We run machining halls, and we operate and repair our own equipment.
We need a self-driving vehicle with a jointed arm and a gripper, to carry trays of parts between machine tools and to load and unload them.

1. We need 150 a year. The maker is a machine builder with machining and sheet metal shops. It has no presses for large panels, and one small assembly team.
2. It carries two trays side by side, 1,000 N in all. Each tray is 390 x 280 mm with 20 mm corner radii. The deck is at most 700 mm above the floor.
3. The gripper lifts parts of 8.5 kg, blown dry, up to 35 mm across the gripped faces. It keeps hold if power fails.
4. The arm serves a chuck 1,100 mm above the floor and 1,100 mm beyond the side of the vehicle that faces the machine. It places within 0.5 mm.
5. Other tools with an ISO 9409-1-50-4-M6 face must fit the arm.
6. Without the arm, the vehicle is at most 700 mm wide and 1,150 mm long. Unladen, with the arm, it weighs at most 250 kg.
7. It turns on the spot in a 1,200 mm aisle, climbs 5% ramps and travels at 1.2 m/s or more with a full load.
8. It runs at 48 V for 6 hours at an average of 300 W, and recharges itself. Our docks push a sprung tongue under the vehicle's end. Its two contacts are 64 mm apart and work 22 mm above the floor.
9. People use the same aisles. Neither vehicle nor arm may strike them. After a stop, staff must be able to push the vehicle away and free anyone held by the arm.
10. It works indoors in dry halls, to IP20.
11. Our fitters change the battery, the gripper and the wearing parts of any joint on site, with hand tools.

## Design

## What the aisle, the trays and the chuck ask

At the mass limit the loaded vehicle weighs 250 + 102 + 8.5 = 360 kg. On a 5% ramp, with 2% rolling resistance and 0.4 m/s² of acceleration, it needs about 390 N of thrust. On 150 mm wheels that is 390 x 0.075 / 2 = 15 N m each. The gear motors give 17 N m continuously and 40 N m at peak. At 190 rpm they drive at 1.49 m/s.

The worst arm load is a part held at full stretch: 602 mm of upper arm, 555 mm of forearm and 380 mm from the first wrist axis to the lower pads, 1,537 mm in all.

## Arm in a corner, wheels on rockers

| Choice | Option | At the brief's limits | Result |
|---|---|---|---|
| Arm position | Middle of the width | 1,357 - 315 = 1,042 mm beyond the side | Too short |
| | 161 mm toward the machine | 1,357 - 154 = 1,203 mm | Chosen |
| Drive wheels | Fixed to the chassis among four casters | A ramp's foot leaves them 9 mm in the air | Loses traction |
| | Sprung | Wheel load does not grow with the trays' 1,000 N | Weakest when laden |
| | On a rocker with the front caster | Wheel load grows with the load | Chosen |
| Arm gears | Planetary, 3 arcmin backlash | 1.3 mm at 1,537 mm | Misses 0.5 mm |
| | Strain wave | No tooth backlash to add up | Chosen |

The 1,357 mm is to the middle of the pads, taken with the links 5% short of straight and the wrist in its less favourable posture. The corner also leaves the rest of the deck free for the trays.

Each rocker pivots 145 mm ahead of the axle, with its caster at 355 mm. With the centre of mass over the axle, the pivots bear 370/515 of the weight and the wheels 210/355 of that, or 42%. The rockers turn 3.5 degrees each way, which lets a wheel follow the floor by 15 mm. The 5% ramp asks 0.05 x 355 x 370 / 725 = 9 mm.

## Torque along the arm

| Axis | 8.5 kg at its worst lever | Rated | Left for the arm's own weight | Brake holds |
|---|---|---|---|---|
| Base | none on a level floor | 280 N m | all, but ramps stay under 100 so that the vehicle stands still | 336 N m |
| Shoulder | 1.54 m, 128 N m | 280 | 152 | 336 |
| Elbow | 0.93 m, 78 N m | 140 | 62 | 180 |
| Wrist 1 | 0.38 m, 32 N m | 44 | 12 | 55 |
| Wrist 2 | 0.36 m, 30 N m | 44 | 14 | 55 |
| Wrist 3 | near zero, part centred | 44 | 44 | 55 |

The shoulder's full load is estimated at 265 N m, to be measured; above 280 N m, the links must be lightened or the joint enlarged. Its 800 W motor delivers 280 N m x 2.09 rad/s = 586 W at the joint. The rated torques stay within the gears' permitted means of 281, 140 and 51 N m. Crossed roller bearings inside the gears take the tilting load.

The upper arm is a tube of 110 mm with a 4 mm wall. A brake stop, 448 N m with the gear's friction, stresses it to 448,000 / 34,100 = 13 MPa. Four M8 screws on 170 mm hold the foot, at most 448 / 0.17 = 2.6 kN each.

All six joints have one construction in three sizes: gear, frameless motor, brake, two encoder rings and drive board in line round a hollow shaft. A ground shim behind the rear motor bearing sets the end play, so the gear's thrust always meets a solid shoulder.

## A grip that outlasts the power

A worm gear motor turns a spindle with right and left threads. The jaws open to 40 mm, and the worm holds them without current. At 140 N of grip and a friction of 0.68, the pads hold 2 x 140 x 0.68 = 190 N against the part's 83 N. An oily part at a friction of 0.3 would leave no margin, so such parts need shaped fingertips. Each finger has threads for them.

## Stopping before contact

Two laser scanners at opposite corners look out through a gap round the vehicle. The arm has power only while the vehicle stands and a field of 4 m round the arm's base is clear: 1.6 m of reach, 1.6 m/s x 0.75 s of walking, and 1.12 m for the low scan plane.

Where the fields are muted, at docks and machines, speed is held to 0.15 m/s. The vehicle may not turn on the spot there, since its sides are bare: the safety controller stops it when its wheels turn against each other. The foam bumper in front then needs 5 mm to switch, 4.5 mm for 30 ms of delay and 5.6 mm to brake at 2 m/s². That is 15 mm, and its ends stand 19 mm ahead of the skirt.

A panel button frees the wheel brakes and caster locks for pushing. A pendant frees the arm's brakes one joint at a time.

## Cabinet, battery and dock

A welded frame of 40 mm square tube carries the deck. The arm stands on a 20 mm plate, bolted to two steel bars. The shell is 1.5 mm sheet, stiffened inside by a rim. Tray pockets measure 392 x 283.5 mm, with lead-ins.

The battery stores 48 V x 40 Ah = 1,920 Wh, or 6.4 h at 300 W. Two plates under the end meet the dock at 22 mm, and a relay makes them live only there.

## Materials and processes at 150 a year

| Pieces | Material | Process | What it asks of the shape |
|---|---|---|---|
| Arm housings and links | Aluminium A356 | Sand cast, milled | 4 to 5 mm walls, one core, three openings or two |
| Motor housings, bearing plates, flanges | Aluminium 6061-T6 | Turned | Bearing bores reached in one chucking |
| Motor shafts | 42CrMo4 | Turned, ground | Seats step down to both ends |
| Joint caps | ABS | Injection moulded | Draft along one pull |
| Gripper body, jaws, rockers, arm plate | Aluminium 6061-T6 | Milled | Corner radii for the cutter |
| Fingers | Aluminium 7075-T6 | Milled | Access from each side |
| Frame, chassis | Steel S235 | Sawn or laser-cut, welded | Slots and spigots that locate |
| Ballast | Steel S235 | Flame-cut from 110 mm plate, drilled | A plain block |
| Shell, skirt, doors | Steel DC01 | Laser-cut, bent or rolled | Single curves, no pressed panels |
| Side covers | ABS | Vacuum formed | Sloped recess |
| Charging plates | Copper | Laser-cut, bent, nickel plated | One bend |

Gears, motors, brakes, encoders, bearings, casters, battery, scanners, wheel drives and switchgear are bought.

## Cables inside the arm

Loose single cores for 48 V and the field bus run through the hollow shafts, whose bores are 17 mm and 13 mm, from board to board. Nothing hangs outside except the gripper's short lead. In the cabinet, long runs share snap-open rings on one frame rail.

## Building and mending

1. Weld and coat the chassis and cabinet. Fit rockers, casters and ballast from below, then bolt on the cabinet.
2. Fit the electrics and close the floor's openings round their cables, then fit the battery and doors.
3. Build each joint on the bench. Both motor bearings are pressed onto the free shaft, so no pressing force passes through the balls.
4. Bolt down the arm plate and foot, and add links outward. Plug in the harness before the caps close.

The battery slides out through the far door once its plugs and one strap are off. The gripper comes off by four screws and a plug. A joint opens from its output side, since the output encoder ring is held by a set screw, and the wave generator has puller threads.

## Check against the brief

| Need | Verdict |
|---|---|
| 1. 150 a year | No pressed panels; assembly hours to be tested |
| 2. Trays, deck height | Size met, 392 x 283.5 mm for 390 x 280 mm; height met, 622 of 700 mm; 1,000 N to be tested |
| 3. 8.5 kg, 35 mm, power failure | 40 mm opening met; hold on dry parts and arm torque to be tested |
| 4. Reach; 0.5 mm | Met, 1,203 mm for 1,100 mm; accuracy to be tested |
| 5. Tool face | Met, four M6 on 50 mm: a pin fixed in the flange would shut out each tool without the hole for it, so the 6 mm pin sits in the gripper's adapter and comes off with it |
| 6. Size, mass | Size met without the new bumpers, 630 x 1,023 of 700 x 1,150 mm, to be checked with them; 220 kg estimated with 20 kg of ballast, but without cables and the new bumpers, to be weighed |
| 7. Turning, ramp, speed | Ramp met, 5% with 15 of 17 N m; speed met, 1.49 m/s for 1.2 m/s; turning to be worked out again with the new bumpers, 1,040 mm without them and with the arm parked inside that circle; as drawn, its elbow sweeps about 1,200 mm, the whole aisle, so a pose with the upper arm upright must be set for driving |
| 8. Run time, dock | Contacts met, 22 mm high and 64 mm apart; the tongue's reach past the new rear bumper to be checked; 6.4 h from a new battery, to be tested; 6 h take 94% of its capacity, so an aged one falls short: fit a larger one, or agree with the buyer when to change it |
| 9. People | Not met where the fields are muted; the rest to be tested |
| 10. IP20 | Cables only partly fill the two 52 mm openings in the cabinet floor, and a 12.5 mm ball must not pass, so split rubber inserts leave holes of at most 11 mm there; to be tested |
| 11. Site repair | Battery and gripper met; joint repair to be tested |

Weak spots, all open until mended, proved by test or answered by the buyer:

- The joints have no safety-rated monitoring, so nobody can work beside the powered arm, and anyone within 4 m stops it. If the buyer can't work with such stops, the joints need that monitoring.
- The bumper covers 300 mm of the front; the corners, sides and rear rely on the scanners. The vehicle backs into its dock with the fields muted, so there only the low speed protects people behind it. Foam safety bumpers must therefore cover the full width of both ends and wrap the corners. The length has 127 mm to spare for the bumpers and the width 70 mm, but the turning circle and the reach of the dock's tongue must be worked out again. The model below doesn't have these bumpers yet, and no vehicle may be released without them.
- An emergency stop on the base's brake may slew the vehicle by a few degrees. The wrist camera then finds the station again, but the swing may strike someone close by. Its angle must be worked out, and a weaker base brake or a firmer hold on the floor provided, before release.
- Toward the machine side, the vehicle is estimated to resist 420 N m of tipping against 336 N m in a brake stop, which friction in a gear of 75% efficiency can raise to 336 / 0.75 = 448 N m. So 20 kg of steel ballast, a block of 136 x 172 x 110 mm, hangs under the chassis on the far side, 0.45 m from the line it tips about: 420 + 20 x 9.81 x 0.45 = 508 N m, a margin of 1.13. This needs a test with the ballast in place.
- The shell rim's margin against a person leaning on the wall may be as low as 1.2, so it needs a load test.

design.py (build123d, millimetres) builds the pieces and their assembly, and ends with product, the parts list, where each made piece names the folder of its shop programs. Its other words: bodies: what moves as one, the first standing still; joins: how the copies of a body hold; joints: a tree, each at 0 in the pose drawn; stops: copies that meet at the end of a range; couples: gears, screws, belts and cables; rolls: how it runs on the floor; cables: drawn only; order: each copy with the way it comes from, and how far; show: about six seconds of the product at work; along: threaded on before the wire is fixed; carries: the load of its use; yearly: how many are made in a year; spec: the ratings, loads, sizes and flows of such a product; drives: what moves each axis; tools: tool points with their payload; tolerances: datums, sizes and fits that matter, by piece. Part 1 of 5:

FILE: design.py
"""Mobile manipulator: a two-wheel-drive vehicle with a six-axis collaborative arm and a parallel gripper."""

from collections import defaultdict
from dataclasses import dataclass
from functools import cache
from math import atan2, cos, degrees, hypot, radians, sin, tan
from types import SimpleNamespace as Sizes

from build123d import *


# ---------------------------------------------------------------- standard parts and fits
PITCH = {3: 0.5, 4: 0.7, 5: 0.8, 6: 1, 8: 1.25, 10: 1.5, 16: 2}
CLEAR = {3: 3.4, 4: 4.5, 5: 5.5, 6: 6.6, 8: 9, 10: 11}
HEAD = {3: 5.5, 4: 7, 5: 8.5, 6: 10, 8: 13, 10: 16}  # ISO 4762
KEY = {3: 2.5, 4: 3, 5: 4, 6: 5, 8: 6, 10: 8}
SLIP, BOND, TIGHT, SEAT = 0.08, 0.06, 0.04, 0.01  # off the shaft: spigots, bonded seats; onto it: press fits, bearing seats
LEAD = 0.5  # lead-in chamfers
STRETCHED, SQUEEZED = 0.978, 0.8  # a rubber band's bore against its seat; a pad's thickness when clamped
GROWING = 5.5  # holes for M4 in long plastic pieces, with room to grow in heat
CLINCH = {4: Sizes(hole=5.4, shank=0.9, body=7.9, height=2), 6: Sizes(hole=8.7, shank=0.9, body=11, height=4)}  # self-clinching nuts
RIVET_NUT = Sizes(d=6, length=11)  # M4

# ---------------------------------------------------------------- arm
ARM_AT = (-335, -161)
UPPER_ARM, FOREARM = 602, 555
SHOULDER_LEAN, FOREARM_DROOP = 19.8, 9.6  # degrees back from upright, and below level
JOINT_GAP = 1
CAST_WALL, CAST_STOCK, CORE_PRINT = 4, 2.5, 30
CAP_WALL, CAP_DRAFT, CAP_SEAT, GASKET, GASKET_GAP = 2.5, 0.7, 10, 1, 0.8
RADIAL_SCREWS, RADIAL_START, SINK = 8, 22.5, 0.5  # under the bands
CLOCK = Sizes(d=3, length=8, sunk=4, z=3.5, angle=90)  # the pin in each spigot, and its slot in the socket
BEARING_WIDTH, BEARING_FLOOR, PLATE, PLATE_PILOT, PILOT, REGISTER = 7, 4, 9, 2, 2, 1.5
SEAL, THIN_BEARING = 4, 4  # widths of the shaft seals, and of the cable shaft's bearing
READER, READER_SINK, BRAKE_SINK, RING_TOP, STUD, BOARD = 8, 3.2, 3.5, 13, 12, 1.6
SHIM = 0.6  # behind the motor's rear bearing, chosen for 0.02 to 0.05 of end play, so that each bearing takes the gear's thrust one way on a solid shoulder
STANDOFF_START, BRAKE_START = 0, 60
MOTOR_HOLE_AT, MOTOR_LEAD_AT, BRAKE_LEAD_AT, ENCODER_LEAD_AT, SET_SCREW_AT = 208, 180, 305, 40, 270

# Where one link takes the next: bore, its depth, the band's seat, width and outside, and the radial screws.
SHOULDER_SOCKET = Sizes(bore=132, depth=18, seat=143, width=20, band=148, screw=6, length=16)
ELBOW_SOCKET = Sizes(bore=100, depth=16, seat=110, width=15, band=114, screw=5, length=12)
FOREARM_SOCKET = Sizes(bore=86, depth=18, seat=96, width=20, band=101, screw=5, length=12)
WRIST_SOCKET = Sizes(bore=72, depth=13, seat=81, width=12.5, band=84, screw=4, length=10)

# Motor end of the joints; shoulder and elbow share theirs
# pins: where plus, minus, the bus pair and the second plus and minus leave the harness plugs (x, and z from the board's underside); lanes: where they and the camera's lead lie in the cable shaft
# camera: that lead's height and way over the board
# upright: the small board's outer header faces the cap (its mouth, and the loop of the cores over the mated plug); that plug passes into the branch by a flat on the board
LARGE = Sizes(name="Large", barrel=93, stator=78, air_gap=52, winding=6, journal=30, bearing=42, bearing_name="6806", seal=37, shaft_bore=22,
              tube=20, tube_bore=17, tube_seal=30, tube_bearing=27, tube_bearing_name="6704", brake=66, brake_height=15, brake_pcd=58, brake_screw=20, brake_watts=10,
              standoff=30, standoff_pcd=85, board=94, board_hole=26, lead_r=34, lead_hole=8, lead=2.4, socket_r=40.5, plug_in=22, plug_out=43, plug=9, peg=None, drop=68, upright=None,
              core=3, pins=[(-2.5, 4.2), (2.5, 4.2), (11.5, 4), (-2.5, 5), (2.5, 5)], lanes=[(-2.5, -1), (2.5, -1), (0, -4.5), (-2.5, 1.5), (2.5, 1.5), (0, 4)], camera=(10, [(12, 20), (12, 44), (7, 58)]))
SMALL = Sizes(name="Small", barrel=63, stator=50, air_gap=32, winding=4, journal=20, bearing=32, bearing_name="6804", seal=26, shaft_bore=16,
              tube=15, tube_bore=13, tube_seal=21, tube_bearing=21, tube_bearing_name="6702", brake=46, brake_height=11, brake_pcd=38, brake_screw=16, brake_watts=6,
              standoff=25, standoff_pcd=56, board=64, board_hole=16, lead_r=21.3, lead_hole=5.5, lead=1.5, socket_r=27, plug_in=14, plug_out=22.5, plug=7, peg=4.6, drop=35.5,
              upright=Sizes(mouth=11.5, loop=25.5, flat=29),
              core=1.7, pins=[(-3, 4), (3, 4), (0, 5.5), (-3, 7), (3, 7)], lanes=[(-3, -1), (3, -1), (0, -0.5), (-3, 1), (3, 1), (0, 3)], camera=(12, [(11, 17), (11, 36)]))


def joint(**given):
    """A joint's sizes, with its levels along the axis from the housing's mouth."""
    j = Sizes(**given)
    j.gear_end = j.gear_at + j.gear_ring
    j.shoulder = j.gear_end + j.motor_flange
    j.register = j.output + 6
    j.floor = j.gear_end + BEARING_FLOOR
    j.seal_at = j.floor - BEARING_WIDTH - 0.5 - SEAL
    j.nose = j.seal_at - 1
    j.stack_at = j.floor + 1 + j.rear.winding
    j.plate_at = j.stack_at + j.stack + j.rear.winding + 1
    j.brake_at = j.plate_at + PLATE
    j.reader_at = j.brake_at + j.rear.brake_height
    j.board_at = j.brake_at + j.rear.standoff
    j.tube_from, j.tube_to = 1 - JOINT_GAP - j.web, j.reader_at + RING_TOP
    return j


# The gears have the diameters and bolt circles of hollow-shaft strain wave units; of the 16 output holes of size 17, only the 8 in use are drawn
# rated: the motor's lasting torque through the gear at 75%, and within the gear's permitted mean torque (281, 140 and 51 N m).
# peak: within the gear's repeated peak (459, 217 and 70 N m), and so is the torque at which each brake slips (336, 180 and 55 N m).
# Housing and cap; then the gear and the motor
SHOULDER = joint(name="Shoulder", r=75, mid=87, branch=73, reach=96, blend=8, seam=144, seam_slope=18, top=170, top_slope=8, edge=11, cap_screws=6, cap_pcd=133, cap_start=0,
                 size=32, ratio=120, gear=142, gear_at=11, gear_ring=24, gear_pcd=132, gear_screws=12, screw=5, gear_screw=40, output=110, output_pcd=100, output_screws=16,
                 output_screw=16, spline=83, generator=14, web=8, motor_flange=8, ring=122, ring_height=14, stack=40, watts=800, rear=LARGE, socket=SHOULDER_SOCKET,
                 rated=280, peak=330, speed=120, brake_nm=2.8, grams=Sizes(ring=1250, output=1300, generator=340, stator=830, rotor=330))
ELBOW = joint(name="Elbow", r=59, mid=66, branch=55, blend=5, seam=112, seam_slope=14, top=127, top_slope=11, edge=8, cap_screws=4, cap_pcd=104, cap_start=45,
              size=25, ratio=120, gear=110, gear_at=9, gear_ring=19, gear_pcd=102, gear_screws=12, screw=4, gear_screw=35, output=85, output_pcd=77, output_screws=16,
              output_screw=14, spline=65, generator=11, web=7, motor_flange=7, ring=95, ring_height=11, stack=20, watts=600, rear=LARGE, socket=ELBOW_SOCKET,
              rated=140, peak=210, speed=180, brake_nm=1.5, grams=Sizes(ring=560, output=600, generator=150, stator=470, rotor=170))
WRIST = joint(name="Wrist", r=44, mid=62, branch=42, reach=58, blend=4, seam=92, seam_slope=24, top=115, top_slope=6, edge=9, cap_screws=4, cap_pcd=75, cap_start=45,
              size=17, ratio=100, gear=80, gear_at=7, gear_ring=15, gear_pcd=74, gear_screws=12, screw=3, gear_screw=25, output=60, output_pcd=54, output_screws=8,
              output_screw=12, spline=45, generator=9, web=6, motor_flange=5, ring=67, ring_height=8, stack=18, watts=190, rear=SMALL, socket=WRIST_SOCKET,
              rated=44, peak=55, speed=180, brake_nm=0.55, grams=Sizes(ring=260, output=250, generator=60, stator=160, rotor=50))

FOOT = Sizes(d=200, rim=20, waist=150, waist_at=52, height=95, pcd=170, screw=8, seat=16, pocket=15, pin=8, cavity=126, mouth=150)
FOOT_PINS = Sizes(hole=8.05, slot=10, depth=10, angle=90)  # one pin slips into a hole, the other into a slot that points at it
BEND = Sizes(start=114, end=100, straight=16, crotch=6, reach=96)  # the elbow casting
BEND.drop = BEND.straight + BEND.crotch + BEND.end / 2
UPPER_TUBE = Sizes(length=UPPER_ARM - SHOULDER.reach, near=ELBOW.branch, far=55, flare=81, rim=74, bore=116, socket=SHOULDER_SOCKET, clock=CLOCK.angle, seam=None)
FORE_TUBE = Sizes(length=FOREARM - BEND.reach, near=40.5, far=44, flare=24, rim=49, bore=72, socket=FOREARM_SOCKET, clock=-CLOCK.angle, seam=55)
# The tool face is ISO 9409-1-50-4-M6
TOOL = Sizes(d=84, body=41, height=60, cavity=64, floor=37, ring=76, ring_width=4,
             face=63, pcd=50, screw=6, recess=31.5, recess_depth=6, pin=6)
# The tool's socket is in the flange's side, between a spot face and a flat for its nut; the elbow plug's sleeve stands free for the fingers, and it swings past wrist 1 with 7 mm to spare
TOOL_PLUG = Sizes(angle=135, z=-25, seat=40.5, hole=16, flange=20, t=1.5, thread=16, nose=(9, 8), d=14, sleeve=15, elbow=23, tail=30, flat=34)
TOOL_FUSE = Sizes(length=20, width=14, height=6)  # on the flange's floor

# ---------------------------------------------------------------- gripper: z from the tool flange, x along the jaws
ADAPTER = Sizes(length=66, width=52, height=28, pilot=4, seat=10, screws=(27, 7))
LID = Sizes(t=8, screws=(56, 14), pins=44, pin=4, sink=4.2)  # stays on the adapter when the gripper is changed; its fixings
GRIP = Sizes(length=146, width=50, top=-ADAPTER.height - LID.t, bottom=-140, roof=10, back=5, inside=63, corner=6, floor=-124, rail_at=-130, channel=28, cover=2,
             spindle_z=-108, motor_screws=(17, -94), recess=(30, 40, -66), cover_screws=(68, (-52, -120)))
RAIL = Sizes(length=144, width=12, height=8, holes=(-50, -25, 0, 25, 50), block=45.4, block_width=27, overall=13, screws=(10, 10))  # MGN12H
WORM = Sizes(length=30, flange=44, front=12, z=(-123, -90), motor=28, top=-58, spindle=8, lead=4, nut=14)
JAW = Sizes(stroke=20, open=18, width=28, head=20, web=(17, 22), foot=8, base=9, blade=(8, 14), tip=-252)
PAD = Sizes(t=3, length=28, z=(-197, -237))  # a round bar seats between a finger's two pads; under each is a thread for other fingertips
JAW.carriage_at = GRIP.rail_at - RAIL.overall
JAW.finger_at = JAW.carriage_at - JAW.foot
GRIP_LEAD = Sizes(d=5, x=-45, z=-66, hole=12)  # the gripper's lead, and its strain relief in the cover
CAMERA = Sizes(side=42, depth=23, z=-119, screws=10, lead_z=-106)  # behind the gripper at its lower edge, whence it sees the fingertips

# ---------------------------------------------------------------- vehicle; outlines are corners (x, y, radius)
HALF_LENGTH, HALF_WIDTH, FRONT = 480, 310, 477
PANEL_END = [(-412, HALF_WIDTH, 50), (-HALF_LENGTH, 190, 50), (-HALF_LENGTH, -190, 50), (-412, -HALF_WIDTH, 50)]
SKIRT_OUTLINE = [(FRONT, 180, 50), (398, HALF_WIDTH, 50), *PANEL_END, (398, -HALF_WIDTH, 50), (FRONT, -180, 50)]
CABINET_OUTLINE = [(FRONT, 180, 400), (392, HALF_WIDTH, 50), *PANEL_END, (392, -HALF_WIDTH, 50), (FRONT, -180, 400)]
GAP_WALL = [(345, 0.5, 0), (345, 185, 3), (295, 235, 3), (-320, 235, 3), (-365, 190, 3), (-365, 0.5, 0)]
SKIRT_BOTTOM, CHASSIS_TOP, SKIRT_TOP, CABINET_BOTTOM, DECK_TOP = 33, 159, 169, 216, 622
CHASSIS, SKIRT, LINER, FLOOR, SHELL, DECK, FIT_GAP = 6, 2, 1, 4, 1.5, 5, 0.2  # thicknesses, and the root gap between a hoop and its plate
CHASSIS_UNDER, FLOOR_TOP, DECK_UNDER = CHASSIS_TOP - CHASSIS, CABINET_BOTTOM + FLOOR, DECK_TOP - DECK
SKIRT_CHAMFER, DECK_EDGE = 9, 3
TOP_SCREWS = [(x, y) for x in (-305, 280) for y in (-243, 243)] + [(x, y) for x in (-432, 425) for y in (-90, 90)]
SIDE_COVER = Sizes(half=321, ends=110, crown=140, corner=25, sheet=3, t=2.7, scoop=281, scoop_ends=92, scoop_crown=114, depth=10, screws=[(-308, 81), (0, 128), (308, 81)])  # forming thins the sheet to t
END_COVER = Sizes(half=140, top=149, corner=14, screws=((121, 110), (129, 138)), window=107)

# Under the skirt
# On each side a rocker joins the drive wheel to a front caster. The drive wheels so bear two fifths of the weight, more when laden, and follow the floor 15 mm up and down; a 5% ramp asks 9.
WHEEL = Sizes(d=150, width=40, rim=110, track=492, well=(52, 23), shaft=16, key=(5, 25), flange=62, pilot=50, pcd=70, gearbox=62, motor=118, ratio=15)
ROCKER = Sizes(y=206, t=32, pivot=145, caster=355, boss=40, waist=22, nose=28, horn=20, travel=3.5, pin=16, bush=20, bush_length=14, bush_flange=(24, 2))
FORK = Sizes(length=50, width=66, slot=36.4, below=20, bridge=30, screws=(15, 22))
CASTER = Sizes(rear=-370, y=242, height=103, wheel=75, width=18, trail=16, leg=12, head=62, stem=16, stem_length=25, boss=45)
CASTER_LOCK = Sizes(d=70, seat=118, stem_length=20, lead=(-262, 110))  # springs lock the rear casters' wheels and swivels, and a coil in the head frees them; lead: where its cable passes the long rib
OUTRIGGER = Sizes(width=36, height=32, lip=(10, 6), screws=19, screw_z=19)  # sets the front caster as far out as the rear one; the rocker's nose rests on its lip
RIB = Sizes(t=5, bottom=68, long_y=110, long_half=455, cross_x=(-285, ROCKER.pivot), cross_half=170, arch=55)
CHARGER = Sizes(x=-385, length=110, width=150, height=36, plate=(110, 40, 5), ramp=(32, 18), plate_y=32, screws=(42, 65), plate_screws=38, stud=20)  # ramp: its length and angle
# The foam bumper stands on the long ribs' ends, in a notch of the skirt. Its face follows the turning circle, 41 mm ahead of the skirt in the middle and 19 at its ends.
BUMPER = Sizes(length=300, height=50, reach=518, seat=447, z=60, gap=2, screws=80, plate=(70, 3))
CHASSIS_WINDOWS = Sizes(x=((-260, -175), (-60, 120), (170, 285)), half=85, corner=20)  # between the ribs
BALLAST = Sizes(x=(-244, -108), y=(124, 296), height=110, screws=[(x, y) for x in (-221, -131) for y in (150, 218)])  # 20 kg under the far side, so that a brake stop of the arm can't tip the vehicle toward the machine
SPACER = Sizes(d=25, spigot=12, at=[(x, s * y) for x, y in ((-340, 150), (-290, 215), (-95, 215), (320, 140)) for s in (-1, 1)])
GROMMET, BUSH = Sizes(hole=60, bore=52), Sizes(hole=24, bore=12)
CABLE_HOLES = [(-325, 0, GROMMET.hole), (-120, 0, GROMMET.hole), (320, 0, BUSH.hole)]

# Cabinet frame
TUBE, TUBE_WALL, TUBE_CORNER = 40, 3, 4
FRAME = Sizes(y=215, posts=(-290, -95, 286), start=-430, end=411, bars=(-410, -250), bar=20, bolts=(-161, -40, 80, 170))
FRAME.rail_top = DECK_UNDER - TUBE
FRAME.half = FRAME.y + TUBE / 2
RIM = Sizes(width=18, t=3, z=591, tab=20, lap=25)  # stands on edge inside the shell, round its top and beside the doors; three tabs a side tie it to the frame
ARM_PLATE = Sizes(x=(-433, -227), y=(-260, 235), t=20, corner=25, hole=50, seat=9)
BATTERY = Sizes(x=152, y=70, length=215, width=350, height=200, handles=110, tray=2, wall=30, slide=(-140, 295), bearers=(-80, 200), foot=26, strap=60, screws=18, lip=40, pad=3)
DIN = Sizes(at=(122, -200), length=280, width=35, height=7.5, device=90)  # EN 60715 rail 35 x 7.5, behind the near door; its units have 15 mm to the tray to tilt in

DOOR = Sizes(x=-12, z=414, length=590, height=334, gap=1.5, flange=14, lock=-259, rings=(60, 118, 176), holes=18, hole=5, start=10)  # the far door is the near one's twin
HINGE = Sizes(inset=7.5, depth=5.7, knuckle=8, length=50, leaf=30, z=115)
LOCK = Sizes(d=22, rose=28, depth=19.5, square=8, cam=42, cam_t=2, keeper=(16, 18, 55), ramp=60)
ROPE = Sizes(d=2, from_hinge=100, eye=10)  # the doors' check ropes
FAN = Sizes(side=92, depth=25, holes=41.25, plate=4, width=100, screws=35)
SCANNER = Sizes(at=[(-380, -250), (360, 248)], head=84, bottom=172, flange=106, pcd=96, body=80, height=50)
LOCATOR = Sizes(x=(-18, 396), y=300, wall=11, leg=42, radius=28, height=18, bar=66, back=4, stub=38, screws=24, lead=4, lead_angle=30)
ANTENNA = Sizes(at=(-380, 10), d=22, stem=12)  # the flat disc on the deck

# The panel end: places are (y, z)
BUTTON = Sizes(d=16, bezel=19, top_row=[(66 * k, 577) for k in range(-2, 3)], low_row=[(27 * k - 1, 272) for k in (-1, 0, 1)])
STOP = Sizes(d=22, head=30, height=23, at=(58, 276), front_z=532)  # the second stop button, in the front
DISH = Sizes(depth=20, floor=48, mouth=84, hole=90, flange=106, bend=4)  # sinks that button behind the bumper's travel and leaves it open to a palm
SCREEN = Sizes(at=(0, 475), width=176, height=142, rim=7, depth=30, screws=40, pad=3)
PANEL = Sizes(at=(6, 321), width=160, height=134, t=2, corner=8, display=(62, 54), display_z=332)
INLET = Sizes(at=(138, 315), width=54, height=62, depth=14, barrel=30, screws=22)
DEPTH_CAMERA = Sizes(z=422, window=(76, 20), screws=48)  # in the front

# Units on the cabinet floor: middle, size, and the axis of their two ears
UNITS = {
    "Controller": ((-190, -105), (150, 130, 70), "x"),
    "Arm supply": ((-190, 110), (150, 110, 60), "x"),
    "Arm relay": ((-215, 8), (70, 50, 50), "x"),
    "Wheel drive": ((-45, 112), (40, 110, 90), "y"),
    "Router": ((-355, 80), (70, 70, 30), "x"),
    "Speaker": ((-405, -85), (60, 60, 30), "y"),
    "Braking resistor": ((-175, 265), (130, 30, 20), "x"),
}
EAR, EAR_T = 14, 2
PENDANT = Sizes(at=(-170, -265), length=120, width=46, height=30)  # releases the arm's brakes; it clings to the floor behind the near door
GRILLE = Sizes(hole=12, pcd=30)  # under the speaker
TRUNK = Sizes(rings=(215, 90, -55, -200), bore=44, stand=29.5, pitch=8.5)  # the cables' way along the near rail
# Units on the rail: middle along it, width and height
SWITCHGEAR = {"Dock relay": ([-121], 26, 70), "Isolator": ([-88], 36, 70), "Contactor": ([-50, -12], 36, 80), "Converter": ([24], 32, 100), "Terminal block": ([64], 44, 50), "Safety controller": ([111], 45, 100)}

# ================================================================ features
X, Y, Z = Vector(1, 0, 0), Vector(0, 1, 0), Vector(0, 0, 1)
UP, DOWN = (Align.CENTER, Align.CENTER, Align.MIN), (Align.CENTER, Align.CENTER, Align.MAX)
CUT = Mode.SUBTRACT


@dataclass
class Holes:
    """Like holes. Each place lies in the face, with z out of it. kind: plain, tap or ream; bore: a counterbore's diameter and depth; sink: a countersink's diameter."""

    places: list
    d: float
    depth: float
    kind: str = "plain"
    blind: bool = False
    bore: tuple = None
    sink: float = 0

    @property
    def drill(self):
        return round(self.d - PITCH[self.d], 1) if self.kind == "tap" else self.d - 0.2 if self.kind == "ream" else self.d

    @property
    def drill_depth(self):
        return self.depth + (3 * PITCH[self.d] if self.kind == "tap" else min(1, self.d / 6) if self.kind == "ream" else 0) * self.blind


def drill(*patterns):
    for h in patterns:
        with Locations(*h.places):
            Cylinder(h.d / 2, h.depth, align=DOWN, mode=CUT)
            if h.drill_depth > h.depth:
                Cylinder(h.drill / 2, h.drill_depth, align=DOWN, mode=CUT)
            if h.bore:
                Cylinder(h.bore[0] / 2, h.bore[1], align=DOWN, mode=CUT)
            if h.sink:
                Cone(h.d / 2, h.sink / 2, (h.sink - h.d) / 2, align=DOWN, mode=CUT)


def polar(r, angle, z=0):
    return Vector(r * cos(radians(angle)), r * sin(radians(angle)), z)


def frame(at, z, y):
    return Plane(at, x_dir=Vector(y).cross(Vector(z)), z_dir=z).location


def spots(points, out=Z):
    return [Plane(p, z_dir=out).location for p in points]


def circle_of(d, count, z, start=0, out=Z):
    return spots([polar(d / 2, start + 360 * k / count, z) for k in range(count)], out)


def both(a):
    return (-a, a)


def grid(xs, ys, zs, out=Z):
    return spots([(x, y, z) for x in xs for y in ys for z in zs], out)


def sunk(places, depth):
    return [at * Pos(0, 0, -depth) for at in places]


def block(xs, ys, zs, mode=Mode.ADD):
    with Locations(tuple(sum(span) / 2 for span in (xs, ys, zs))):
        Box(*(abs(b - a) for a, b in (xs, ys, zs)), mode=mode)


def disc(d, z0, z1, mode=Mode.ADD):
    with Locations((0, 0, min(z0, z1))):
        Cylinder(d / 2, abs(z1 - z0), align=UP, mode=mode)


def outline(corners, plane=Plane.XY, inset=0):
    """A closed sketch through corners (u, v) or (u, v, size): a positive size rounds the corner, a negative one chamfers it."""
    with BuildSketch() as sketch:
        points = [c[:2] for c in corners]
        area = sum(a[0] * b[1] - b[0] * a[1] for a, b in zip(points, points[1:] + points[:1]))
        Polygon(*(points if area > 0 else points[::-1]), align=None)
        for u, v, size in (c for c in corners if len(c) > 2 and c[2]):
            corner = sketch.vertices().sort_by_distance((u, v, 0))[0]
            fillet(corner, size) if size > 0 else chamfer(corner, -size)
        if inset:
            offset(amount=-inset, kind=Kind.INTERSECTION)
    return plane.location * sketch.sketch


def mirrored(half):
    return half + [(u, -v, size) for u, v, size in half[::-1]]


def rectangle(us, vs, radius=0, plane=Plane.XY):
    return outline([(us[0], vs[0], radius), (us[1], vs[0], radius), (us[1], vs[1], radius), (us[0], vs[1], radius)], plane)


def section(*corners):
    """Half section of a round piece, through corners (diameter, z) or (diameter, z, size)."""
    return outline([(c[0] / 2, *c[1:]) for c in corners], Plane.XZ)


def folded(path, t):
    """Section of a bent strip. The path (x, y, radius) is one face; the metal lies to its left."""
    ways = [(Vector(*b[:2]) - Vector(*a[:2])).normalized() for a, b in zip(path, path[1:])]
    other = []
    for (x, y, r), a, b in zip(path, ways[:1] + ways, ways + ways[-1:]):
        p = Vector(x, y) + Z.cross(a + b) * (t / (1 + a.dot(b)))
        other.append((p.X, p.Y, r and r - t * (1 if a.cross(b).Z > 0 else -1)))
    return outline(path + other[::-1])


def turned(half):
    with BuildPart() as piece:
        revolve(half, Axis.Z)
    return piece.part


def ring(outside, inside, z0, z1, edge=0):
    return turned(section((inside, z0, -edge), (outside, z0, -edge), (outside, z1, -edge), (inside, z1, -edge)))


# ================================================================ arm: links and housings
def slope(z, angle):
    """A plane across a housing that rises toward its branch."""
    return Plane((0, 0, z), x_dir=X, z_dir=(0, -sin(radians(angle)), cos(radians(angle))))


def branch_end(j, reach):
    return frame((0, reach, j.mid), Y, Z)


def radial_places(d, z):
    return [Plane(polar(d / 2, a, z), z_dir=polar(1, a)).location for a in (RADIAL_START + 360 * k / RADIAL_SCREWS for k in range(RADIAL_SCREWS))]


def socket_holes(s, at=Location()):
    """Countersunk holes round a socket whose face is at z = 0."""
    return Holes([at * p for p in radial_places(s.seat, -s.depth / 2)], CLEAR[s.screw], (s.seat - s.bore) / 2 + 0.5, sink=2.24 * s.screw + 2 * SINK)


def clock_slot(s):
    with BuildPart() as slot:
        with Locations(Rot(0, 0, CLOCK.angle)):
            with Locations((s.bore / 2 + 2, 0, -CLOCK.z - CLOCK.d)):
                Box(14, CLOCK.d + SLIP / 2, 10, align=UP)
    return slot.part


def clock_hole(s, z, at=Location(), angle=CLOCK.angle):
    return Holes([at * Plane(polar((s.bore - SLIP) / 2, angle, z), z_dir=polar(1, angle)).location], CLOCK.d, CLOCK.sunk, "ream", True)


def socket_room(s, at):
    """What is cut to make a socket: the bore with its lead-in, the band's seat, and the slot for the pin."""
    bore = section((0, 1), (s.bore + 2 * LEAD + 2, 1), (s.bore, -LEAD), (s.bore, -s.depth), (0, -s.depth))
    return [at * turned(bore), at * ring(s.band + 20, s.seat, -s.width, 1), at * clock_slot(s)]


def branch_section(j, corners):
    """Half section of a branch, through corners (radius, distance from the joint's axis)."""
    return outline([(0, 0), *corners, (0, corners[-1][1])], Plane((0, 0, j.mid), x_dir=Z, z_dir=-X))


def flare(tube):
    """The corner at which a link's tube begins to widen toward its rim."""
    run, rise = tube.flare * 0.55, tube.rim - tube.far
    return tube.far, tube.length - 3 - run, round(0.98 * min(tube.flare - run, hypot(run, rise)) / tan(atan2(rise, run) / 2))


def branch_skin(j, tube):
    if not tube:
        return [(j.branch, 0), (j.branch, j.reach)]
    return [(tube.near, 0), flare(tube), (tube.rim, tube.length - 3), (tube.rim, tube.length)]


def branch_core(j, tube):
    if not tube:
        neck, wide = j.socket.bore / 2 - CAST_STOCK, j.branch - CAST_WALL - 0.5
        step = j.reach - j.socket.depth - 2
        return [(wide, 0), (wide, step - 2 * (wide - neck)), (neck, step), (neck, j.reach + CORE_PRINT)]
    far, at, _ = flare(tube)
    return [(tube.near - CAST_WALL, 0), (far - CAST_WALL, at - 10), (tube.bore / 2, at + 15), (tube.bore / 2, tube.length + tube.socket.depth + CORE_PRINT)]


def housing_skin(j, tube=None):
    """Barrel and branch, blended, before the slanted seam is cut."""
    with BuildPart() as skin:
        disc(2 * j.r, 0, j.top + CORE_PRINT)
        revolve(branch_section(j, branch_skin(j, tube)), Axis((0, 0, j.mid), Y))
        crease = skin.edges().filter_by(GeomType.BSPLINE).filter_by(lambda e: abs(hypot((e @ 0.3).X, (e @ 0.3).Y) - j.r) < 0.01)
        fillet(crease, j.blend)
        if tube and tube.seam:
            r, y = tube.near + (tube.far - tube.near) * tube.seam / flare(tube)[1], tube.seam
            revolve(outline([(r - 0.6, y), (r + 0.6, y - 2), (r + 0.6, y + 2)], Plane((0, 0, j.mid), x_dir=Z, z_dir=-X)), Axis((0, 0, j.mid), Y), mode=CUT)
    return skin.part


def cap_bosses(j):
    """Tops of the bosses for the cap's screws, just under the seam."""
    points = [polar(j.cap_pcd / 2, j.cap_start + 360 * k / j.cap_screws) for k in range(j.cap_screws)]
    return [Vector(p.X, p.Y, round(j.seam + p.Y * tan(radians(j.seam_slope)) - 4)) for p in points]


def housing_core(j, tube=None):
    """The hollow of a housing as cast, with its three prints."""
    back, room = j.shoulder + j.ring_height, 2 * (j.r - CAST_WALL)
    mouth, neck, far = j.gear - 2 * CAST_STOCK, j.ring - 2 * CAST_STOCK, j.top + 2 * CORE_PRINT
    with BuildPart() as core:
        revolve(branch_section(j, branch_core(j, tube)), Axis((0, 0, j.mid), Y))
        disc(2 * j.r - 1, -1, back - 0.5, CUT)
        revolve(section((0, -CORE_PRINT), (mouth, -CORE_PRINT), (mouth, j.shoulder - CAST_STOCK), (neck, j.shoulder - CAST_STOCK), (neck, back), (room, back), (room, far), (0, far)), Axis.Z)
        for top in cap_bosses(j):
            add(Pos(top + Z * 1.5) * Rot(0, 0, degrees(atan2(top.Y, top.X))) * Pos(6, 0, 0) * boss_pad(), mode=CUT)
    return core.part


@cache
def boss_pad():
    with BuildPart() as pad:
        with BuildSketch():
            SlotOverall(20, 8)
        extrude(amount=-13)
    return pad.part


def housing_holes(j):
    gear = Holes(circle_of(j.gear_pcd, j.gear_screws, j.shoulder, 180 / j.gear_screws, -Z), j.screw, j.ring_height, "tap")
    return Sizes(gear=gear, cap=Holes(spots([p + Z * 7 for p in cap_bosses(j)]), 3, 18.5, "tap", bore=(7, 7)))


def spigot_holes(j, tube):
    s, end = tube.socket, branch_end(j, tube.length)
    return Sizes(screws=Holes([end * p for p in radial_places(s.bore - SLIP, s.depth / 2)], s.screw, (s.bore - tube.bore) / 2 + 0.5, "tap"), pin=clock_hole(s, CLOCK.z, end, tube.clock))


def housing(j, tube=None):
    """A joint's cast housing, with a socket on its branch or with a link's tube and spigot."""
    with BuildPart() as casting:
        add(housing_skin(j, tube))
        add(above_seam(j), mode=CUT)
        if tube:
            s = tube.socket
            add(branch_end(j, tube.length) * turned(section((0, 0), (s.bore - SLIP, 0), (s.bore - SLIP, s.depth - 0.5, -LEAD), (0, s.depth - 0.5))))
        add(housing_core(j, tube), mode=CUT)
        back = j.shoulder + j.ring_height
        revolve(section((0, -1), (j.gear + 2 * LEAD + 2, -1), (j.gear, LEAD), (j.gear, j.shoulder), (j.ring, j.shoulder), (j.ring, back + 1), (0, back + 1)), Axis.Z, mode=CUT)
        drill(housing_holes(j).gear, housing_holes(j).cap)
        if tube:
            drill(*vars(spigot_holes(j, tube)).values())
        else:
            add(socket_room(j.socket, branch_end(j, j.reach)), mode=CUT)
            drill(socket_holes(j.socket, branch_end(j, j.reach)))
    return casting.part


def above_seam(j, lift=0):
    return Solid.extrude(slope(j.seam + lift, j.seam_slope) * Face.make_rect(3 * j.r, 3 * j.r), Z * j.top)


def make_shoulder_housing():
    return housing(SHOULDER)


def make_upper_arm():
    return housing(ELBOW, UPPER_TUBE)


def make_forearm():
    return housing(WRIST, FORE_TUBE)


def make_wrist_housing():
    return housing(WRIST)


ELBOW_END = frame((0, BEND.reach, -BEND.drop), Y, Z)


def bend(diameters, before, after):
    """The elbow's bend through rounds of these diameters, with a straight of the first and of the last."""
    pivot, steps = BEND.start / 2 + BEND.crotch, len(diameters) - 1
    with BuildPart() as body:
        for k, d in enumerate(diameters):
            a, r = radians(90 * k / steps), pivot + (BEND.end - BEND.start) / 2 * k / steps
            with BuildSketch(Plane((0, pivot - r * cos(a), -BEND.straight - r * sin(a)), x_dir=X, z_dir=(0, -sin(a), cos(a)))):
                Circle(d / 2)
        loft()
        disc(diameters[0], -BEND.straight, before)
        with Locations(ELBOW_END):
            disc(diameters[-1], pivot - BEND.reach, after)
    return body.part


def elbow_skin():
    return bend([BEND.start + (BEND.end - BEND.start) * (1 - cos(radians(22.5 * k))) / 2 for k in range(9)], 0, 0)


def elbow_core():
    return bend([ELBOW_SOCKET.bore - 2 * CAST_STOCK, 100, 102, 100, 97, 94, 91, 86, FOREARM_SOCKET.bore - 2 * CAST_STOCK], CORE_PRINT, CORE_PRINT)


def make_elbow():
    with BuildPart() as casting:
        add(elbow_skin())
        add(elbow_core(), mode=CUT)
        add(socket_room(ELBOW_SOCKET, Location()) + socket_room(FOREARM_SOCKET, ELBOW_END), mode=CUT)
        drill(socket_holes(ELBOW_SOCKET), socket_holes(FOREARM_SOCKET, ELBOW_END))
    return casting.part


def taper(r, at, z0, z1, sign=-1):
    """A drafted round with radius r at a point, which narrows upward, or with sign 1 widens."""
    return Pos(at + Z * z0) * Solid.make_cone(*(r + sign * z * tan(radians(CAP_DRAFT)) for z in (z0, z1)), z1 - z0)


def dome(j, inset):
    with BuildPart() as body:
        add(taper(j.r - inset, Z * j.seam, -j.r / 2, j.r))
        split(bisect_by=slope(j.top - inset, j.top_slope), keep=Keep.BOTTOM)
        fillet(body.faces().sort_by(Axis.Z)[-1].edges(), j.edge - inset)
    return body.part


def cap_rim(j):
    return slope(j.seam + GASKET_GAP / cos(radians(j.seam_slope)), j.seam_slope)


def cap_wells(j):
    return [taper(3.05, p + Z * CAP_SEAT, 0, j.r, 1) for p in cap_bosses(j)]


def cap(j):
    post = j.r - CAP_WALL + 0.5 - j.cap_pcd / 2
    with BuildPart() as room:
        add(dome(j, CAP_WALL))
        add([taper(post, p + Z * (CAP_SEAT - CAP_WALL), 0, j.r, 1) for p in cap_bosses(j)], mode=CUT)
    with BuildPart() as piece:
        add(dome(j, 0))
        add(room.part, mode=CUT)
        split(bisect_by=cap_rim(j), keep=Keep.TOP)
        add([taper(3, p, 0, CAP_SEAT - 1, 1) for p in cap_bosses(j)])
        add(cap_wells(j), mode=CUT)
        add([taper(CLEAR[3] / 2, p + Z * CAP_SEAT, -CAP_SEAT - 1, 0.5) for p in cap_bosses(j)], mode=CUT)
    return piece.part


def cap_gasket(j):
    stretch = 1 / cos(radians(j.seam_slope))
    with BuildPart() as piece:
        with BuildSketch():
            Ellipse(j.r - 0.2, (j.r - 0.2) * stretch)
            Ellipse(j.r - 2.7, (j.r - 2.7) * stretch, mode=CUT)
        extrude(amount=GASKET)
    return piece.part


def band(s):
    """Rubber band over a socket's screws, drawn a little tighter than its seat."""
    return ring(s.band, round(s.seat * STRETCHED, 1), -s.width + 0.2, -0.2)


# ================================================================ arm: turned pieces of the joints
def hub_corners(j, z):
    """The side of an output piece that meets the gear at z: the pilot, and the seat of the cable shaft."""
    tube = j.rear.tube
    return [(j.spline - SLIP, z), (j.spline - SLIP, z + PILOT, -LEAD), (tube + BOND, z + PILOT, -LEAD), (tube + BOND, z + 1 - j.web), (j.rear.tube_bore, z + 1 - j.web)]


def output_flange_section(j):
    s, dish = j.socket, j.output_pcd - HEAD[j.screw] - 4
    return section((s.bore - SLIP, -s.depth, -LEAD), (s.bore - SLIP, 0, -LEAD), *hub_corners(j, 0), (j.rear.tube_bore, -j.web - 1, -LEAD), (dish, -j.web - 1, 1), (dish, -s.depth, -LEAD))


def output_flange_holes(j):
    s = j.socket
    axial = Holes(circle_of(j.output_pcd, j.output_screws, -s.depth, 0 if j.output_screws == RADIAL_SCREWS else 180 / j.output_screws, -Z), CLEAR[j.screw], s.depth, bore=(HEAD[j.screw] + 0.5, s.depth - j.web))
    return Sizes(axial=axial, radial=Holes(radial_places(s.bore - SLIP, -s.depth / 2), s.screw, s.length - (s.seat - s.bore) / 2 + SINK + 2.5 * PITCH[s.screw], "tap", True), pin=clock_hole(s, -CLOCK.z))


def output_flange(j):
    with BuildPart() as piece:
        revolve(output_flange_section(j), Axis.Z)
        drill(*vars(output_flange_holes(j)).values())
    return piece.part


def foot_section():
    j, f = SHOULDER, FOOT
    under = f.height - j.web
    return section((f.mouth, 0, -1), (f.d, 0, -1), (f.d, f.rim, 4), (f.waist, f.waist_at, 30), (f.waist, f.height, -LEAD), *hub_corners(j, f.height),
                   (j.rear.tube_bore, under, -LEAD), (f.cavity, under), (f.cavity, f.waist_at - 10), (f.mouth, 10))


def foot_holes():
    j, f = SHOULDER, FOOT
    return Sizes(gear=Holes(circle_of(j.output_pcd, j.output_screws, f.height, 180 / j.output_screws), CLEAR[j.screw], j.web),
                 deck=Holes(circle_of(f.pcd, 4, f.waist_at, 45), CLEAR[f.screw], f.waist_at, bore=(f.pocket, f.waist_at - f.seat)),
                 pin=Holes(circle_of(f.pcd, 1, 0, FOOT_PINS.angle, -Z), FOOT_PINS.hole, FOOT_PINS.depth, "ream", True, sink=FOOT_PINS.hole + 2 * LEAD))


def foot_slot(grow=0):
    with BuildSketch() as sketch:
        with PolarLocations(FOOT.pcd / 2, 1, FOOT_PINS.angle + 180):
            SlotOverall(FOOT_PINS.slot + 2 * grow, FOOT_PINS.hole + 2 * grow)
    return sketch.sketch


def make_foot():
    with BuildPart() as piece:
        revolve(foot_section(), Axis.Z)
        drill(*vars(foot_holes()).values())
        extrude(foot_slot(), FOOT_PINS.depth, mode=CUT)
        extrude(foot_slot(LEAD), LEAD, taper=45, mode=CUT)
    return piece.part


def tool_flange_section():
    t, s = TOOL, WRIST_SOCKET
    return section((t.d, -s.width), (s.seat, -s.width), (s.seat, 0, -LEAD), (s.bore, 0, -LEAD), (s.bore, -s.depth), (t.cavity, -s.depth), (t.cavity, -t.floor, 2), (0, -t.floor), (0, t.recess_depth - t.height),
                   (t.recess, t.recess_depth - t.height), (t.recess, -t.height, -LEAD), (t.face, -t.height, -1), (t.face, -t.body), (t.d, -t.body, -2))


def plug_place(r):
    return frame(polar(r, TOOL_PLUG.angle, TOOL_PLUG.z), polar(1, TOOL_PLUG.angle), Z)


def nut_flat():
    return Rot(0, 0, TOOL_PLUG.angle) * rectangle((TOOL.cavity / 4, TOOL.cavity / 2), both(TOOL_PLUG.flat / 2), 6)


def tool_flange_holes():
    t, p = TOOL, TOOL_PLUG
    return Sizes(screws=Holes(circle_of(t.pcd, 4, -t.height, 45, -Z), t.screw, 12, "tap", True), pin=Holes(circle_of(t.pcd, 1, -t.height, 0, -Z), t.pin, 7, "ream", True),
                 radial=socket_holes(WRIST_SOCKET), plug=Holes([plug_place(t.d / 2)], p.hole, (t.d - t.cavity) / 2, bore=(p.flange + 1, t.d / 2 - p.seat)))


def make_tool_flange():
    with BuildPart() as piece:
        revolve(tool_flange_section(), Axis.Z)
        add(clock_slot(WRIST_SOCKET), mode=CUT)
        extrude(nut_flat(), -TOOL.floor, mode=CUT)
        drill(*vars(tool_flange_holes()).values())
    return piece.part


def make_tool_ring():
    return ring(TOOL.ring, round(TOOL.face * STRETCHED, 1), 0, TOOL.ring_width)


def plug_nose(play=0, mode=Mode.ADD):
    """With its key, and the latch that the sleeve draws in."""
    d, deep = TOOL_PLUG.nose
    disc(d + 2 * play, -deep - play, TOOL_PLUG.t, mode)
    disc(d + 1 + 2 * play, -deep / 2 - 1 - play, -deep / 2 + play, mode)
    block(both(0.75 + play), (0, d / 2 + 0.8 + play), (-2 - play, TOOL_PLUG.t), mode)


def make_tool_socket():
    p = TOOL_PLUG
    with BuildPart() as piece:
        revolve(section((0, -p.thread), (p.hole - 0.1, -p.thread, -LEAD), (p.hole - 0.1, 0), (p.flange, 0), (p.flange, p.t), (0, p.t)), Axis.Z)
        plug_nose(0.05, CUT)
    return piece.part


def make_tool_plug():
    p = TOOL_PLUG
    neck, end = p.t + p.sleeve, p.elbow + p.d / 2 - 1
    with BuildPart() as piece:
        revolve(section((0, p.t), (p.d, p.t), (p.d, neck, -LEAD), (p.d - 2, neck), (p.d - 2, end, 1), (0, end)), Axis.Z)
        plug_nose()
        add(frame((0, 0, p.elbow), -Y, Z) * turned(section((0, 0), (p.d - 3, 0), (p.d - 3, p.tail - 12), (GRIP_LEAD.d + 2, p.tail), (0, p.tail))))
    return piece.part


def make_tool_fuse():
    f = TOOL_FUSE
    with BuildPart() as piece:
        extrude(rectangle(both(f.length / 2), both(f.width / 2), 3), f.height)
    return piece.part


def motor_housing_section(j):
    """Its pilot centres it on the gear, and it is free in the casting; the nose holds the seal that keeps the gear's grease from motor and brake."""
    r, end, pilot, seat = j.rear, j.plate_at + PLATE_PILOT, j.register - 2 * SEAT, j.floor - BEARING_WIDTH
    return section((r.journal + 2, j.nose), (r.bearing + 6, j.nose, -LEAD), (r.bearing + 6, j.gear_end - REGISTER), (pilot, j.gear_end - REGISTER, -0.3), (pilot, j.gear_end),
                   (j.gear - 0.4, j.gear_end, -0.3), (j.gear - 0.4, j.shoulder, -0.3), (r.barrel, j.shoulder), (r.barrel, end, -LEAD), (r.stator, end, -LEAD), (r.stator, j.stack_at),
                   (r.stator - 2, j.stack_at), (r.stator - 2, j.floor), (r.bearing, j.floor, -LEAD), (r.bearing, seat), (r.seal, seat, -0.3), (r.seal, j.seal_at), (r.journal + 2, j.seal_at))


def motor_housing_holes(j):
    return Sizes(gear=Holes(circle_of(j.gear_pcd, j.gear_screws, j.gear_end, 180 / j.gear_screws, -Z), CLEAR[j.screw], j.motor_flange),
                 standoffs=Holes(circle_of(j.rear.standoff_pcd, 3, j.plate_at + PLATE_PILOT, STANDOFF_START), 3, 6.5, "tap", True))


def motor_housing(j):
    with BuildPart() as piece:
        revolve(motor_housing_section(j), Axis.Z)
        drill(*vars(motor_housing_holes(j)).values())
    return piece.part


def shaft_seats(j):
    """The motor shaft's ground seats (diameter, from, to): wave generator, seal and front bearing, rear bearing, brake hub."""
    d = j.rear.journal
    return [(d - 1 + TIGHT, 3.5 + SEAL, 3 + j.generator), (d + SEAT, 3 + j.generator, j.floor), (d + SEAT, j.plate_at, j.brake_at + 0.5), (d - 1 + TIGHT, j.brake_at + 0.5, j.reader_at + 2.5)]


def motor_shaft_section(j, stock=0):
    r, (front, first, second, rear) = j.rear, [(d + 2 * stock, a, b) for d, a, b in shaft_seats(j)]
    middle, bore = r.journal + 3 - BOND, r.shaft_bore
    return section((bore, front[1]), (front[0], front[1], -0.3), (front[0], front[2]), (first[0], first[1], -0.2), (first[0], first[2]), (middle, first[2], -0.3), (middle, second[1], -0.3),
                   (second[0], second[1]), (second[0], second[2], -0.2), (rear[0], rear[1]), (rear[0], rear[2], -0.3), (bore, rear[2]))


def motor_shaft(j):
    return turned(motor_shaft_section(j))


def bearing_plate_section(r):
    floor = BEARING_WIDTH + SHIM
    return section((r.bearing, 0, -LEAD), (r.stator - SLIP / 2, 0, -LEAD), (r.stator - SLIP / 2, PLATE_PILOT), (r.barrel, PLATE_PILOT, -LEAD), (r.barrel, PLATE, -LEAD), (r.bearing - 4, PLATE), (r.bearing - 4, floor), (r.bearing, floor))


def bearing_plate_holes(r):
    return Sizes(standoffs=Holes(circle_of(r.standoff_pcd, 3, PLATE, STANDOFF_START), CLEAR[3], PLATE), brake=Holes(circle_of(r.brake_pcd, 3, PLATE, BRAKE_START), 3, PLATE, "tap"),
                 lead=Holes(circle_of(2 * r.lead_r, 1, PLATE, MOTOR_HOLE_AT), r.lead_hole, PLATE))


def bearing_plate(r):
    with BuildPart() as piece:
        revolve(bearing_plate_section(r), Axis.Z)
        drill(*vars(bearing_plate_holes(r)).values())
    return piece.part


def cable_shaft(j):
    return ring(j.rear.tube - SEAT, j.rear.tube_bore, j.tube_from, j.tube_to, 0.3)


def socket_peg(r):
    return 0, -r.plug_in - r.peg


def drive_board(r):
    with BuildPart() as piece:
        disc(r.board, 0, BOARD)
        drill(Holes(spots([(0, 0, BOARD)]), r.board_hole, BOARD), Holes(circle_of(r.standoff_pcd, 3, BOARD, STANDOFF_START), 3.2, BOARD))
        if r.upright:
            drill(Holes(on([socket_peg(r)], BOARD), 3, BOARD))
            block(both(r.board / 2), (r.upright.flat, r.board), (0, BOARD), CUT)
    return piece.part


def make_shoulder_motor_shaft():
    return motor_shaft(SHOULDER)


def make_shoulder_motor_housing():
    return motor_housing(SHOULDER)


def make_large_bearing_plate():
    return bearing_plate(LARGE)


def make_shoulder_cable_shaft():
    return cable_shaft(SHOULDER)


def make_large_drive_board():
    return drive_board(LARGE)


def make_shoulder_cap_gasket():
    return cap_gasket(SHOULDER)


def make_shoulder_cap():
    return cap(SHOULDER)


def make_shoulder_output_flange():
    return output_flange(SHOULDER)


def make_elbow_motor_shaft():
    return motor_shaft(ELBOW)


def make_elbow_motor_housing():
    return motor_housing(ELBOW)


def make_elbow_output_flange():
    return output_flange(ELBOW)


def make_elbow_cable_shaft():
    return cable_shaft(ELBOW)


def make_elbow_cap_gasket():
    return cap_gasket(ELBOW)


def make_elbow_cap():
    return cap(ELBOW)


def make_wrist_motor_shaft():
    return motor_shaft(WRIST)


def make_wrist_motor_housing():
    return motor_housing(WRIST)


def make_small_bearing_plate():
    return bearing_plate(SMALL)


def make_wrist_output_flange():
    return output_flange(WRIST)


def make_wrist_cable_shaft():
    return cable_shaft(WRIST)


def make_small_drive_board():
    return drive_board(SMALL)


def make_wrist_cap_gasket():
    return cap_gasket(WRIST)


def make_wrist_cap():
    return cap(WRIST)


def make_shoulder_band():
    return band(SHOULDER_SOCKET)


def make_elbow_band():
    return band(ELBOW_SOCKET)


def make_forearm_ring():
    return band(FOREARM_SOCKET)


def make_wrist_band():
    return band(WRIST_SOCKET)


# ================================================================ arm: bought parts of the joints
def gear_ring(j):
    """Flexspline with the outer ring of the crossed roller bearing."""
    with BuildPart() as piece:
        back = j.gear_end - REGISTER - 0.7
        revolve(section((j.output + 0.4, j.gear_at), (j.gear - SLIP / 2, j.gear_at, -LEAD), (j.gear - SLIP / 2, j.gear_end, -LEAD), (j.register, j.gear_end), (j.register, back), (j.spline - 2.4, back),
                        (j.spline - 2.4, 3), (j.spline - 0.4, 3), (j.spline - 0.4, back - 1.3), (j.output + 0.4, back - 1.3)), Axis.Z)
        drill(Holes(circle_of(j.gear_pcd, j.gear_screws, j.gear_end, 180 / j.gear_screws), j.screw + 0.5, j.gear_ring))
    return piece.part

def gear_output_holes(j):
    return Holes([Pos(0, 0, j.socket.depth - JOINT_GAP) * p for p in output_flange_holes(j).axial.places], j.screw, 2 * j.screw + 1, "tap")


def gear_output(j):
    """Circular spline with the inner ring of the crossed roller bearing."""
    with BuildPart() as piece:
        add(ring(j.output, j.spline, -JOINT_GAP, j.gear_end - REGISTER - 2.2, LEAD))
        drill(gear_output_holes(j))
    return piece.part


def puller_holes(j):
    return Holes(circle_of(j.rear.tube_seal + 10, 2, 3, 0, -Z), 4, j.generator, "tap")


def wave_generator(j):
    r, back = j.rear, 3 + j.generator
    with BuildPart() as piece:
        revolve(section((r.tube_seal, 3, -0.3), (j.spline - 2.8, 3, -0.3), (j.spline - 2.8, back, -0.3), (r.journal - 1, back, -0.3), (r.journal - 1, 3 + SEAL), (r.tube_seal, 3 + SEAL)), Axis.Z)
        drill(puller_holes(j))
    return piece.part


def shaft_seal(shaft, bore):
    return turned(section((bore + 0.1, 0, -0.3), (bore + 0.1, SEAL), (bore - 2, SEAL), (shaft - 0.2, 2), (shaft - 0.2, 1), (shaft + 2, 0)))


def joint_seal(j):
    """A thin-section lip seal, ordered to the gear's sizes."""
    wide, deep = j.gear + 0.1, j.gear_at - j.screw - 0.5
    return turned(section((wide, 0.6), (wide, deep), (j.output + 3, deep), (j.output - 0.2, 1.6), (j.output - 0.2, 0.6)))


def stator(j):
    r, a, b = j.rear, j.stack_at, j.stack_at + j.stack
    inside, coil = r.air_gap + 1, r.stator - 3
    return turned(section((inside, a), (inside + 2, a), (inside + 2, a - r.winding, 1.5), (coil, a - r.winding, 1.5), (coil, a), (r.stator - BOND, a, -0.4), (r.stator - BOND, b),
                          (coil, b), (coil, b + r.winding, 1.5), (inside + 2, b + r.winding, 1.5), (inside + 2, b), (inside, b)))


def rotor(j):
    return ring(j.rear.air_gap, j.rear.journal + 3, j.stack_at, j.stack_at + j.stack, 0.3)


def bearing_inner(r):
    return ring(r.journal + 3.8, r.journal, 0, BEARING_WIDTH, 0.3) - ring(r.bearing, r.journal + 2, 2.45, BEARING_WIDTH - 2.45)


def bearing_outer(r):
    inside, race, w = r.journal + 3.9, r.bearing - 3.8, BEARING_WIDTH
    return turned(section((inside, 0.3), (race, 0.3), (race, 0), (r.bearing, 0, -0.3), (r.bearing, w, -0.3), (race, w), (race, w - 0.3), (inside, w - 0.3),
                          (inside, w - 2.5), (r.journal + 2.1, w - 2.5), (r.journal + 2.1, 2.5), (inside, 2.5)))


def shim_ring(r):
    return ring(r.bearing - 0.2, r.bearing - 3.8, 0, SHIM)


def brake_holes(r):
    return Sizes(screws=Holes(circle_of(r.brake_pcd, 3, r.brake_height, BRAKE_START), CLEAR[3], r.brake_height, bore=(5.8, BRAKE_SINK)),
                 reader=Holes(circle_of(r.brake_pcd, 3, r.brake_height, BRAKE_START + 60), 3, 6.5, "tap"))


def brake_body(r):
    """Its pilot enters the bearing plate, and its recess takes the reader's."""
    pilot, top = r.bearing - 4 - SLIP / 2, r.brake_height
    with BuildPart() as piece:
        revolve(section((r.journal + 5, -1), (pilot, -1, -0.3), (pilot, 0), (r.brake, 0), (r.brake, top), (r.journal + 11, top), (r.journal + 11, top - 1.2), (r.journal + 5, top - 1.2)), Axis.Z)
        disc(r.brake_pcd - 6, 2.8, 5.2, CUT)
        with BuildSketch():
            with Locations(Rot(0, 0, MOTOR_HOLE_AT) * Pos(r.lead_r + 5, 0)):
                SlotCenterToCenter(10, r.lead_hole + 0.5)
        extrude(amount=top, mode=CUT)
        drill(*vars(brake_holes(r)).values())
    return piece.part


def brake_disc(r):
    """The hub and the disc that floats on its spline are drawn as one."""
    with BuildPart() as piece:
        add(ring(r.journal + 4, r.journal - 1, 0.5, r.brake_height - 0.5, 0.3))
        add(ring(r.brake_pcd - 7, r.journal + 2, 3, 5))
    return piece.part


def motor_encoder_ring(r):
    return ring(r.journal + 8, r.journal - 1 + TIGHT + BOND, 0.5, 2.5)


def set_screw_hole(r):
    return Holes([Plane(polar(r.tube / 2 + 4.5, SET_SCREW_AT, RING_TOP - 2.2), z_dir=polar(1, SET_SCREW_AT)).location], 3, 4.7, "tap")


def output_encoder_ring(r):
    """Clamped by a set screw, so that it comes off for a change of seal or gear."""
    with BuildPart() as piece:
        add(ring(r.tube + 9, r.tube + SEAT, READER + 0.4, RING_TOP))
        drill(set_screw_hole(r))
    return piece.part


def make_set_screw():
    with BuildPart() as piece:
        revolve(section((0, -4), (3, -4, -0.36), (3, 0), (0, 0)), Axis.Z)
        add(hex_key(1.5, 0, 1.5), mode=CUT)
    return piece.part


def reader_holes(r):
    return Holes(circle_of(r.brake_pcd, 3, READER, BRAKE_START + 60), CLEAR[3], READER, bore=(5.8, READER_SINK))


def encoder_reader(r):
    """Reads the motor's ring below it and the output's above it, and holds the cable shaft's bearing."""
    pilot, bore, seat = r.journal + 11 - SLIP / 2, r.tube_bearing - 1.5 * SEAT, READER - THIN_BEARING
    with BuildPart() as piece:
        revolve(section((r.journal + 9, -1), (pilot, -1), (pilot, 0), (r.brake, 0), (r.brake, READER), (bore, READER), (bore, seat),
                        (r.tube_bearing - 2, seat), (r.tube_bearing - 2, 3.2), (r.journal + 9, 3.2)), Axis.Z)
        drill(reader_holes(r))
    return piece.part


def thin_bearing_inner(r):
    return ring(r.tube + 2.4, r.tube, 0, THIN_BEARING, 0.2) - ring(r.tube_bearing, r.tube + 1.4, 1.45, THIN_BEARING - 1.45)


def thin_bearing_outer(r):
    return ring(r.tube_bearing, r.tube + 2.5, 0, THIN_BEARING, 0.2) + ring(r.tube + 3, r.tube + 1.5, 1.5, THIN_BEARING - 1.5)


def lead_sleeve(r):
    return ring(r.lead_hole + 0.2, r.lead_hole - 1.5, 0, PLATE, 0.2)


def standoff(r):
    with BuildPart() as piece:
        with BuildSketch():
            RegularPolygon(2.75, 6, major_radius=False)
        extrude(amount=r.standoff)
        disc(3, -STUD, 0)
        drill(Holes(spots([(0, 0, r.standoff)]), 3, 7, "tap"))
    return piece.part


# ================================================================ gripper
def adapter_holes():
    a = ADAPTER
    return Sizes(flange=Holes(circle_of(TOOL.pcd, 4, -a.height, 45, -Z), CLEAR[TOOL.screw], a.height, bore=(11, a.height - a.seat)),
                 body=Holes(grid(both(a.screws[0]), both(a.screws[1]), [-a.height], -Z), 4, 9.5, "tap", True),
                 pin=Holes(circle_of(TOOL.pcd, 1, 0), TOOL.pin + BOND, 7, "ream", True))


def make_adapter():
    a = ADAPTER
    with BuildPart() as piece:
        extrude(rectangle(both(a.length / 2), both(a.width / 2), 3), -a.height)
        revolve(section((0, 0), (TOOL.recess - SLIP / 2, 0), (TOOL.recess - SLIP / 2, a.pilot, -LEAD), (0, a.pilot)), Axis.Z)
        drill(*vars(adapter_holes()).values())
    return piece.part
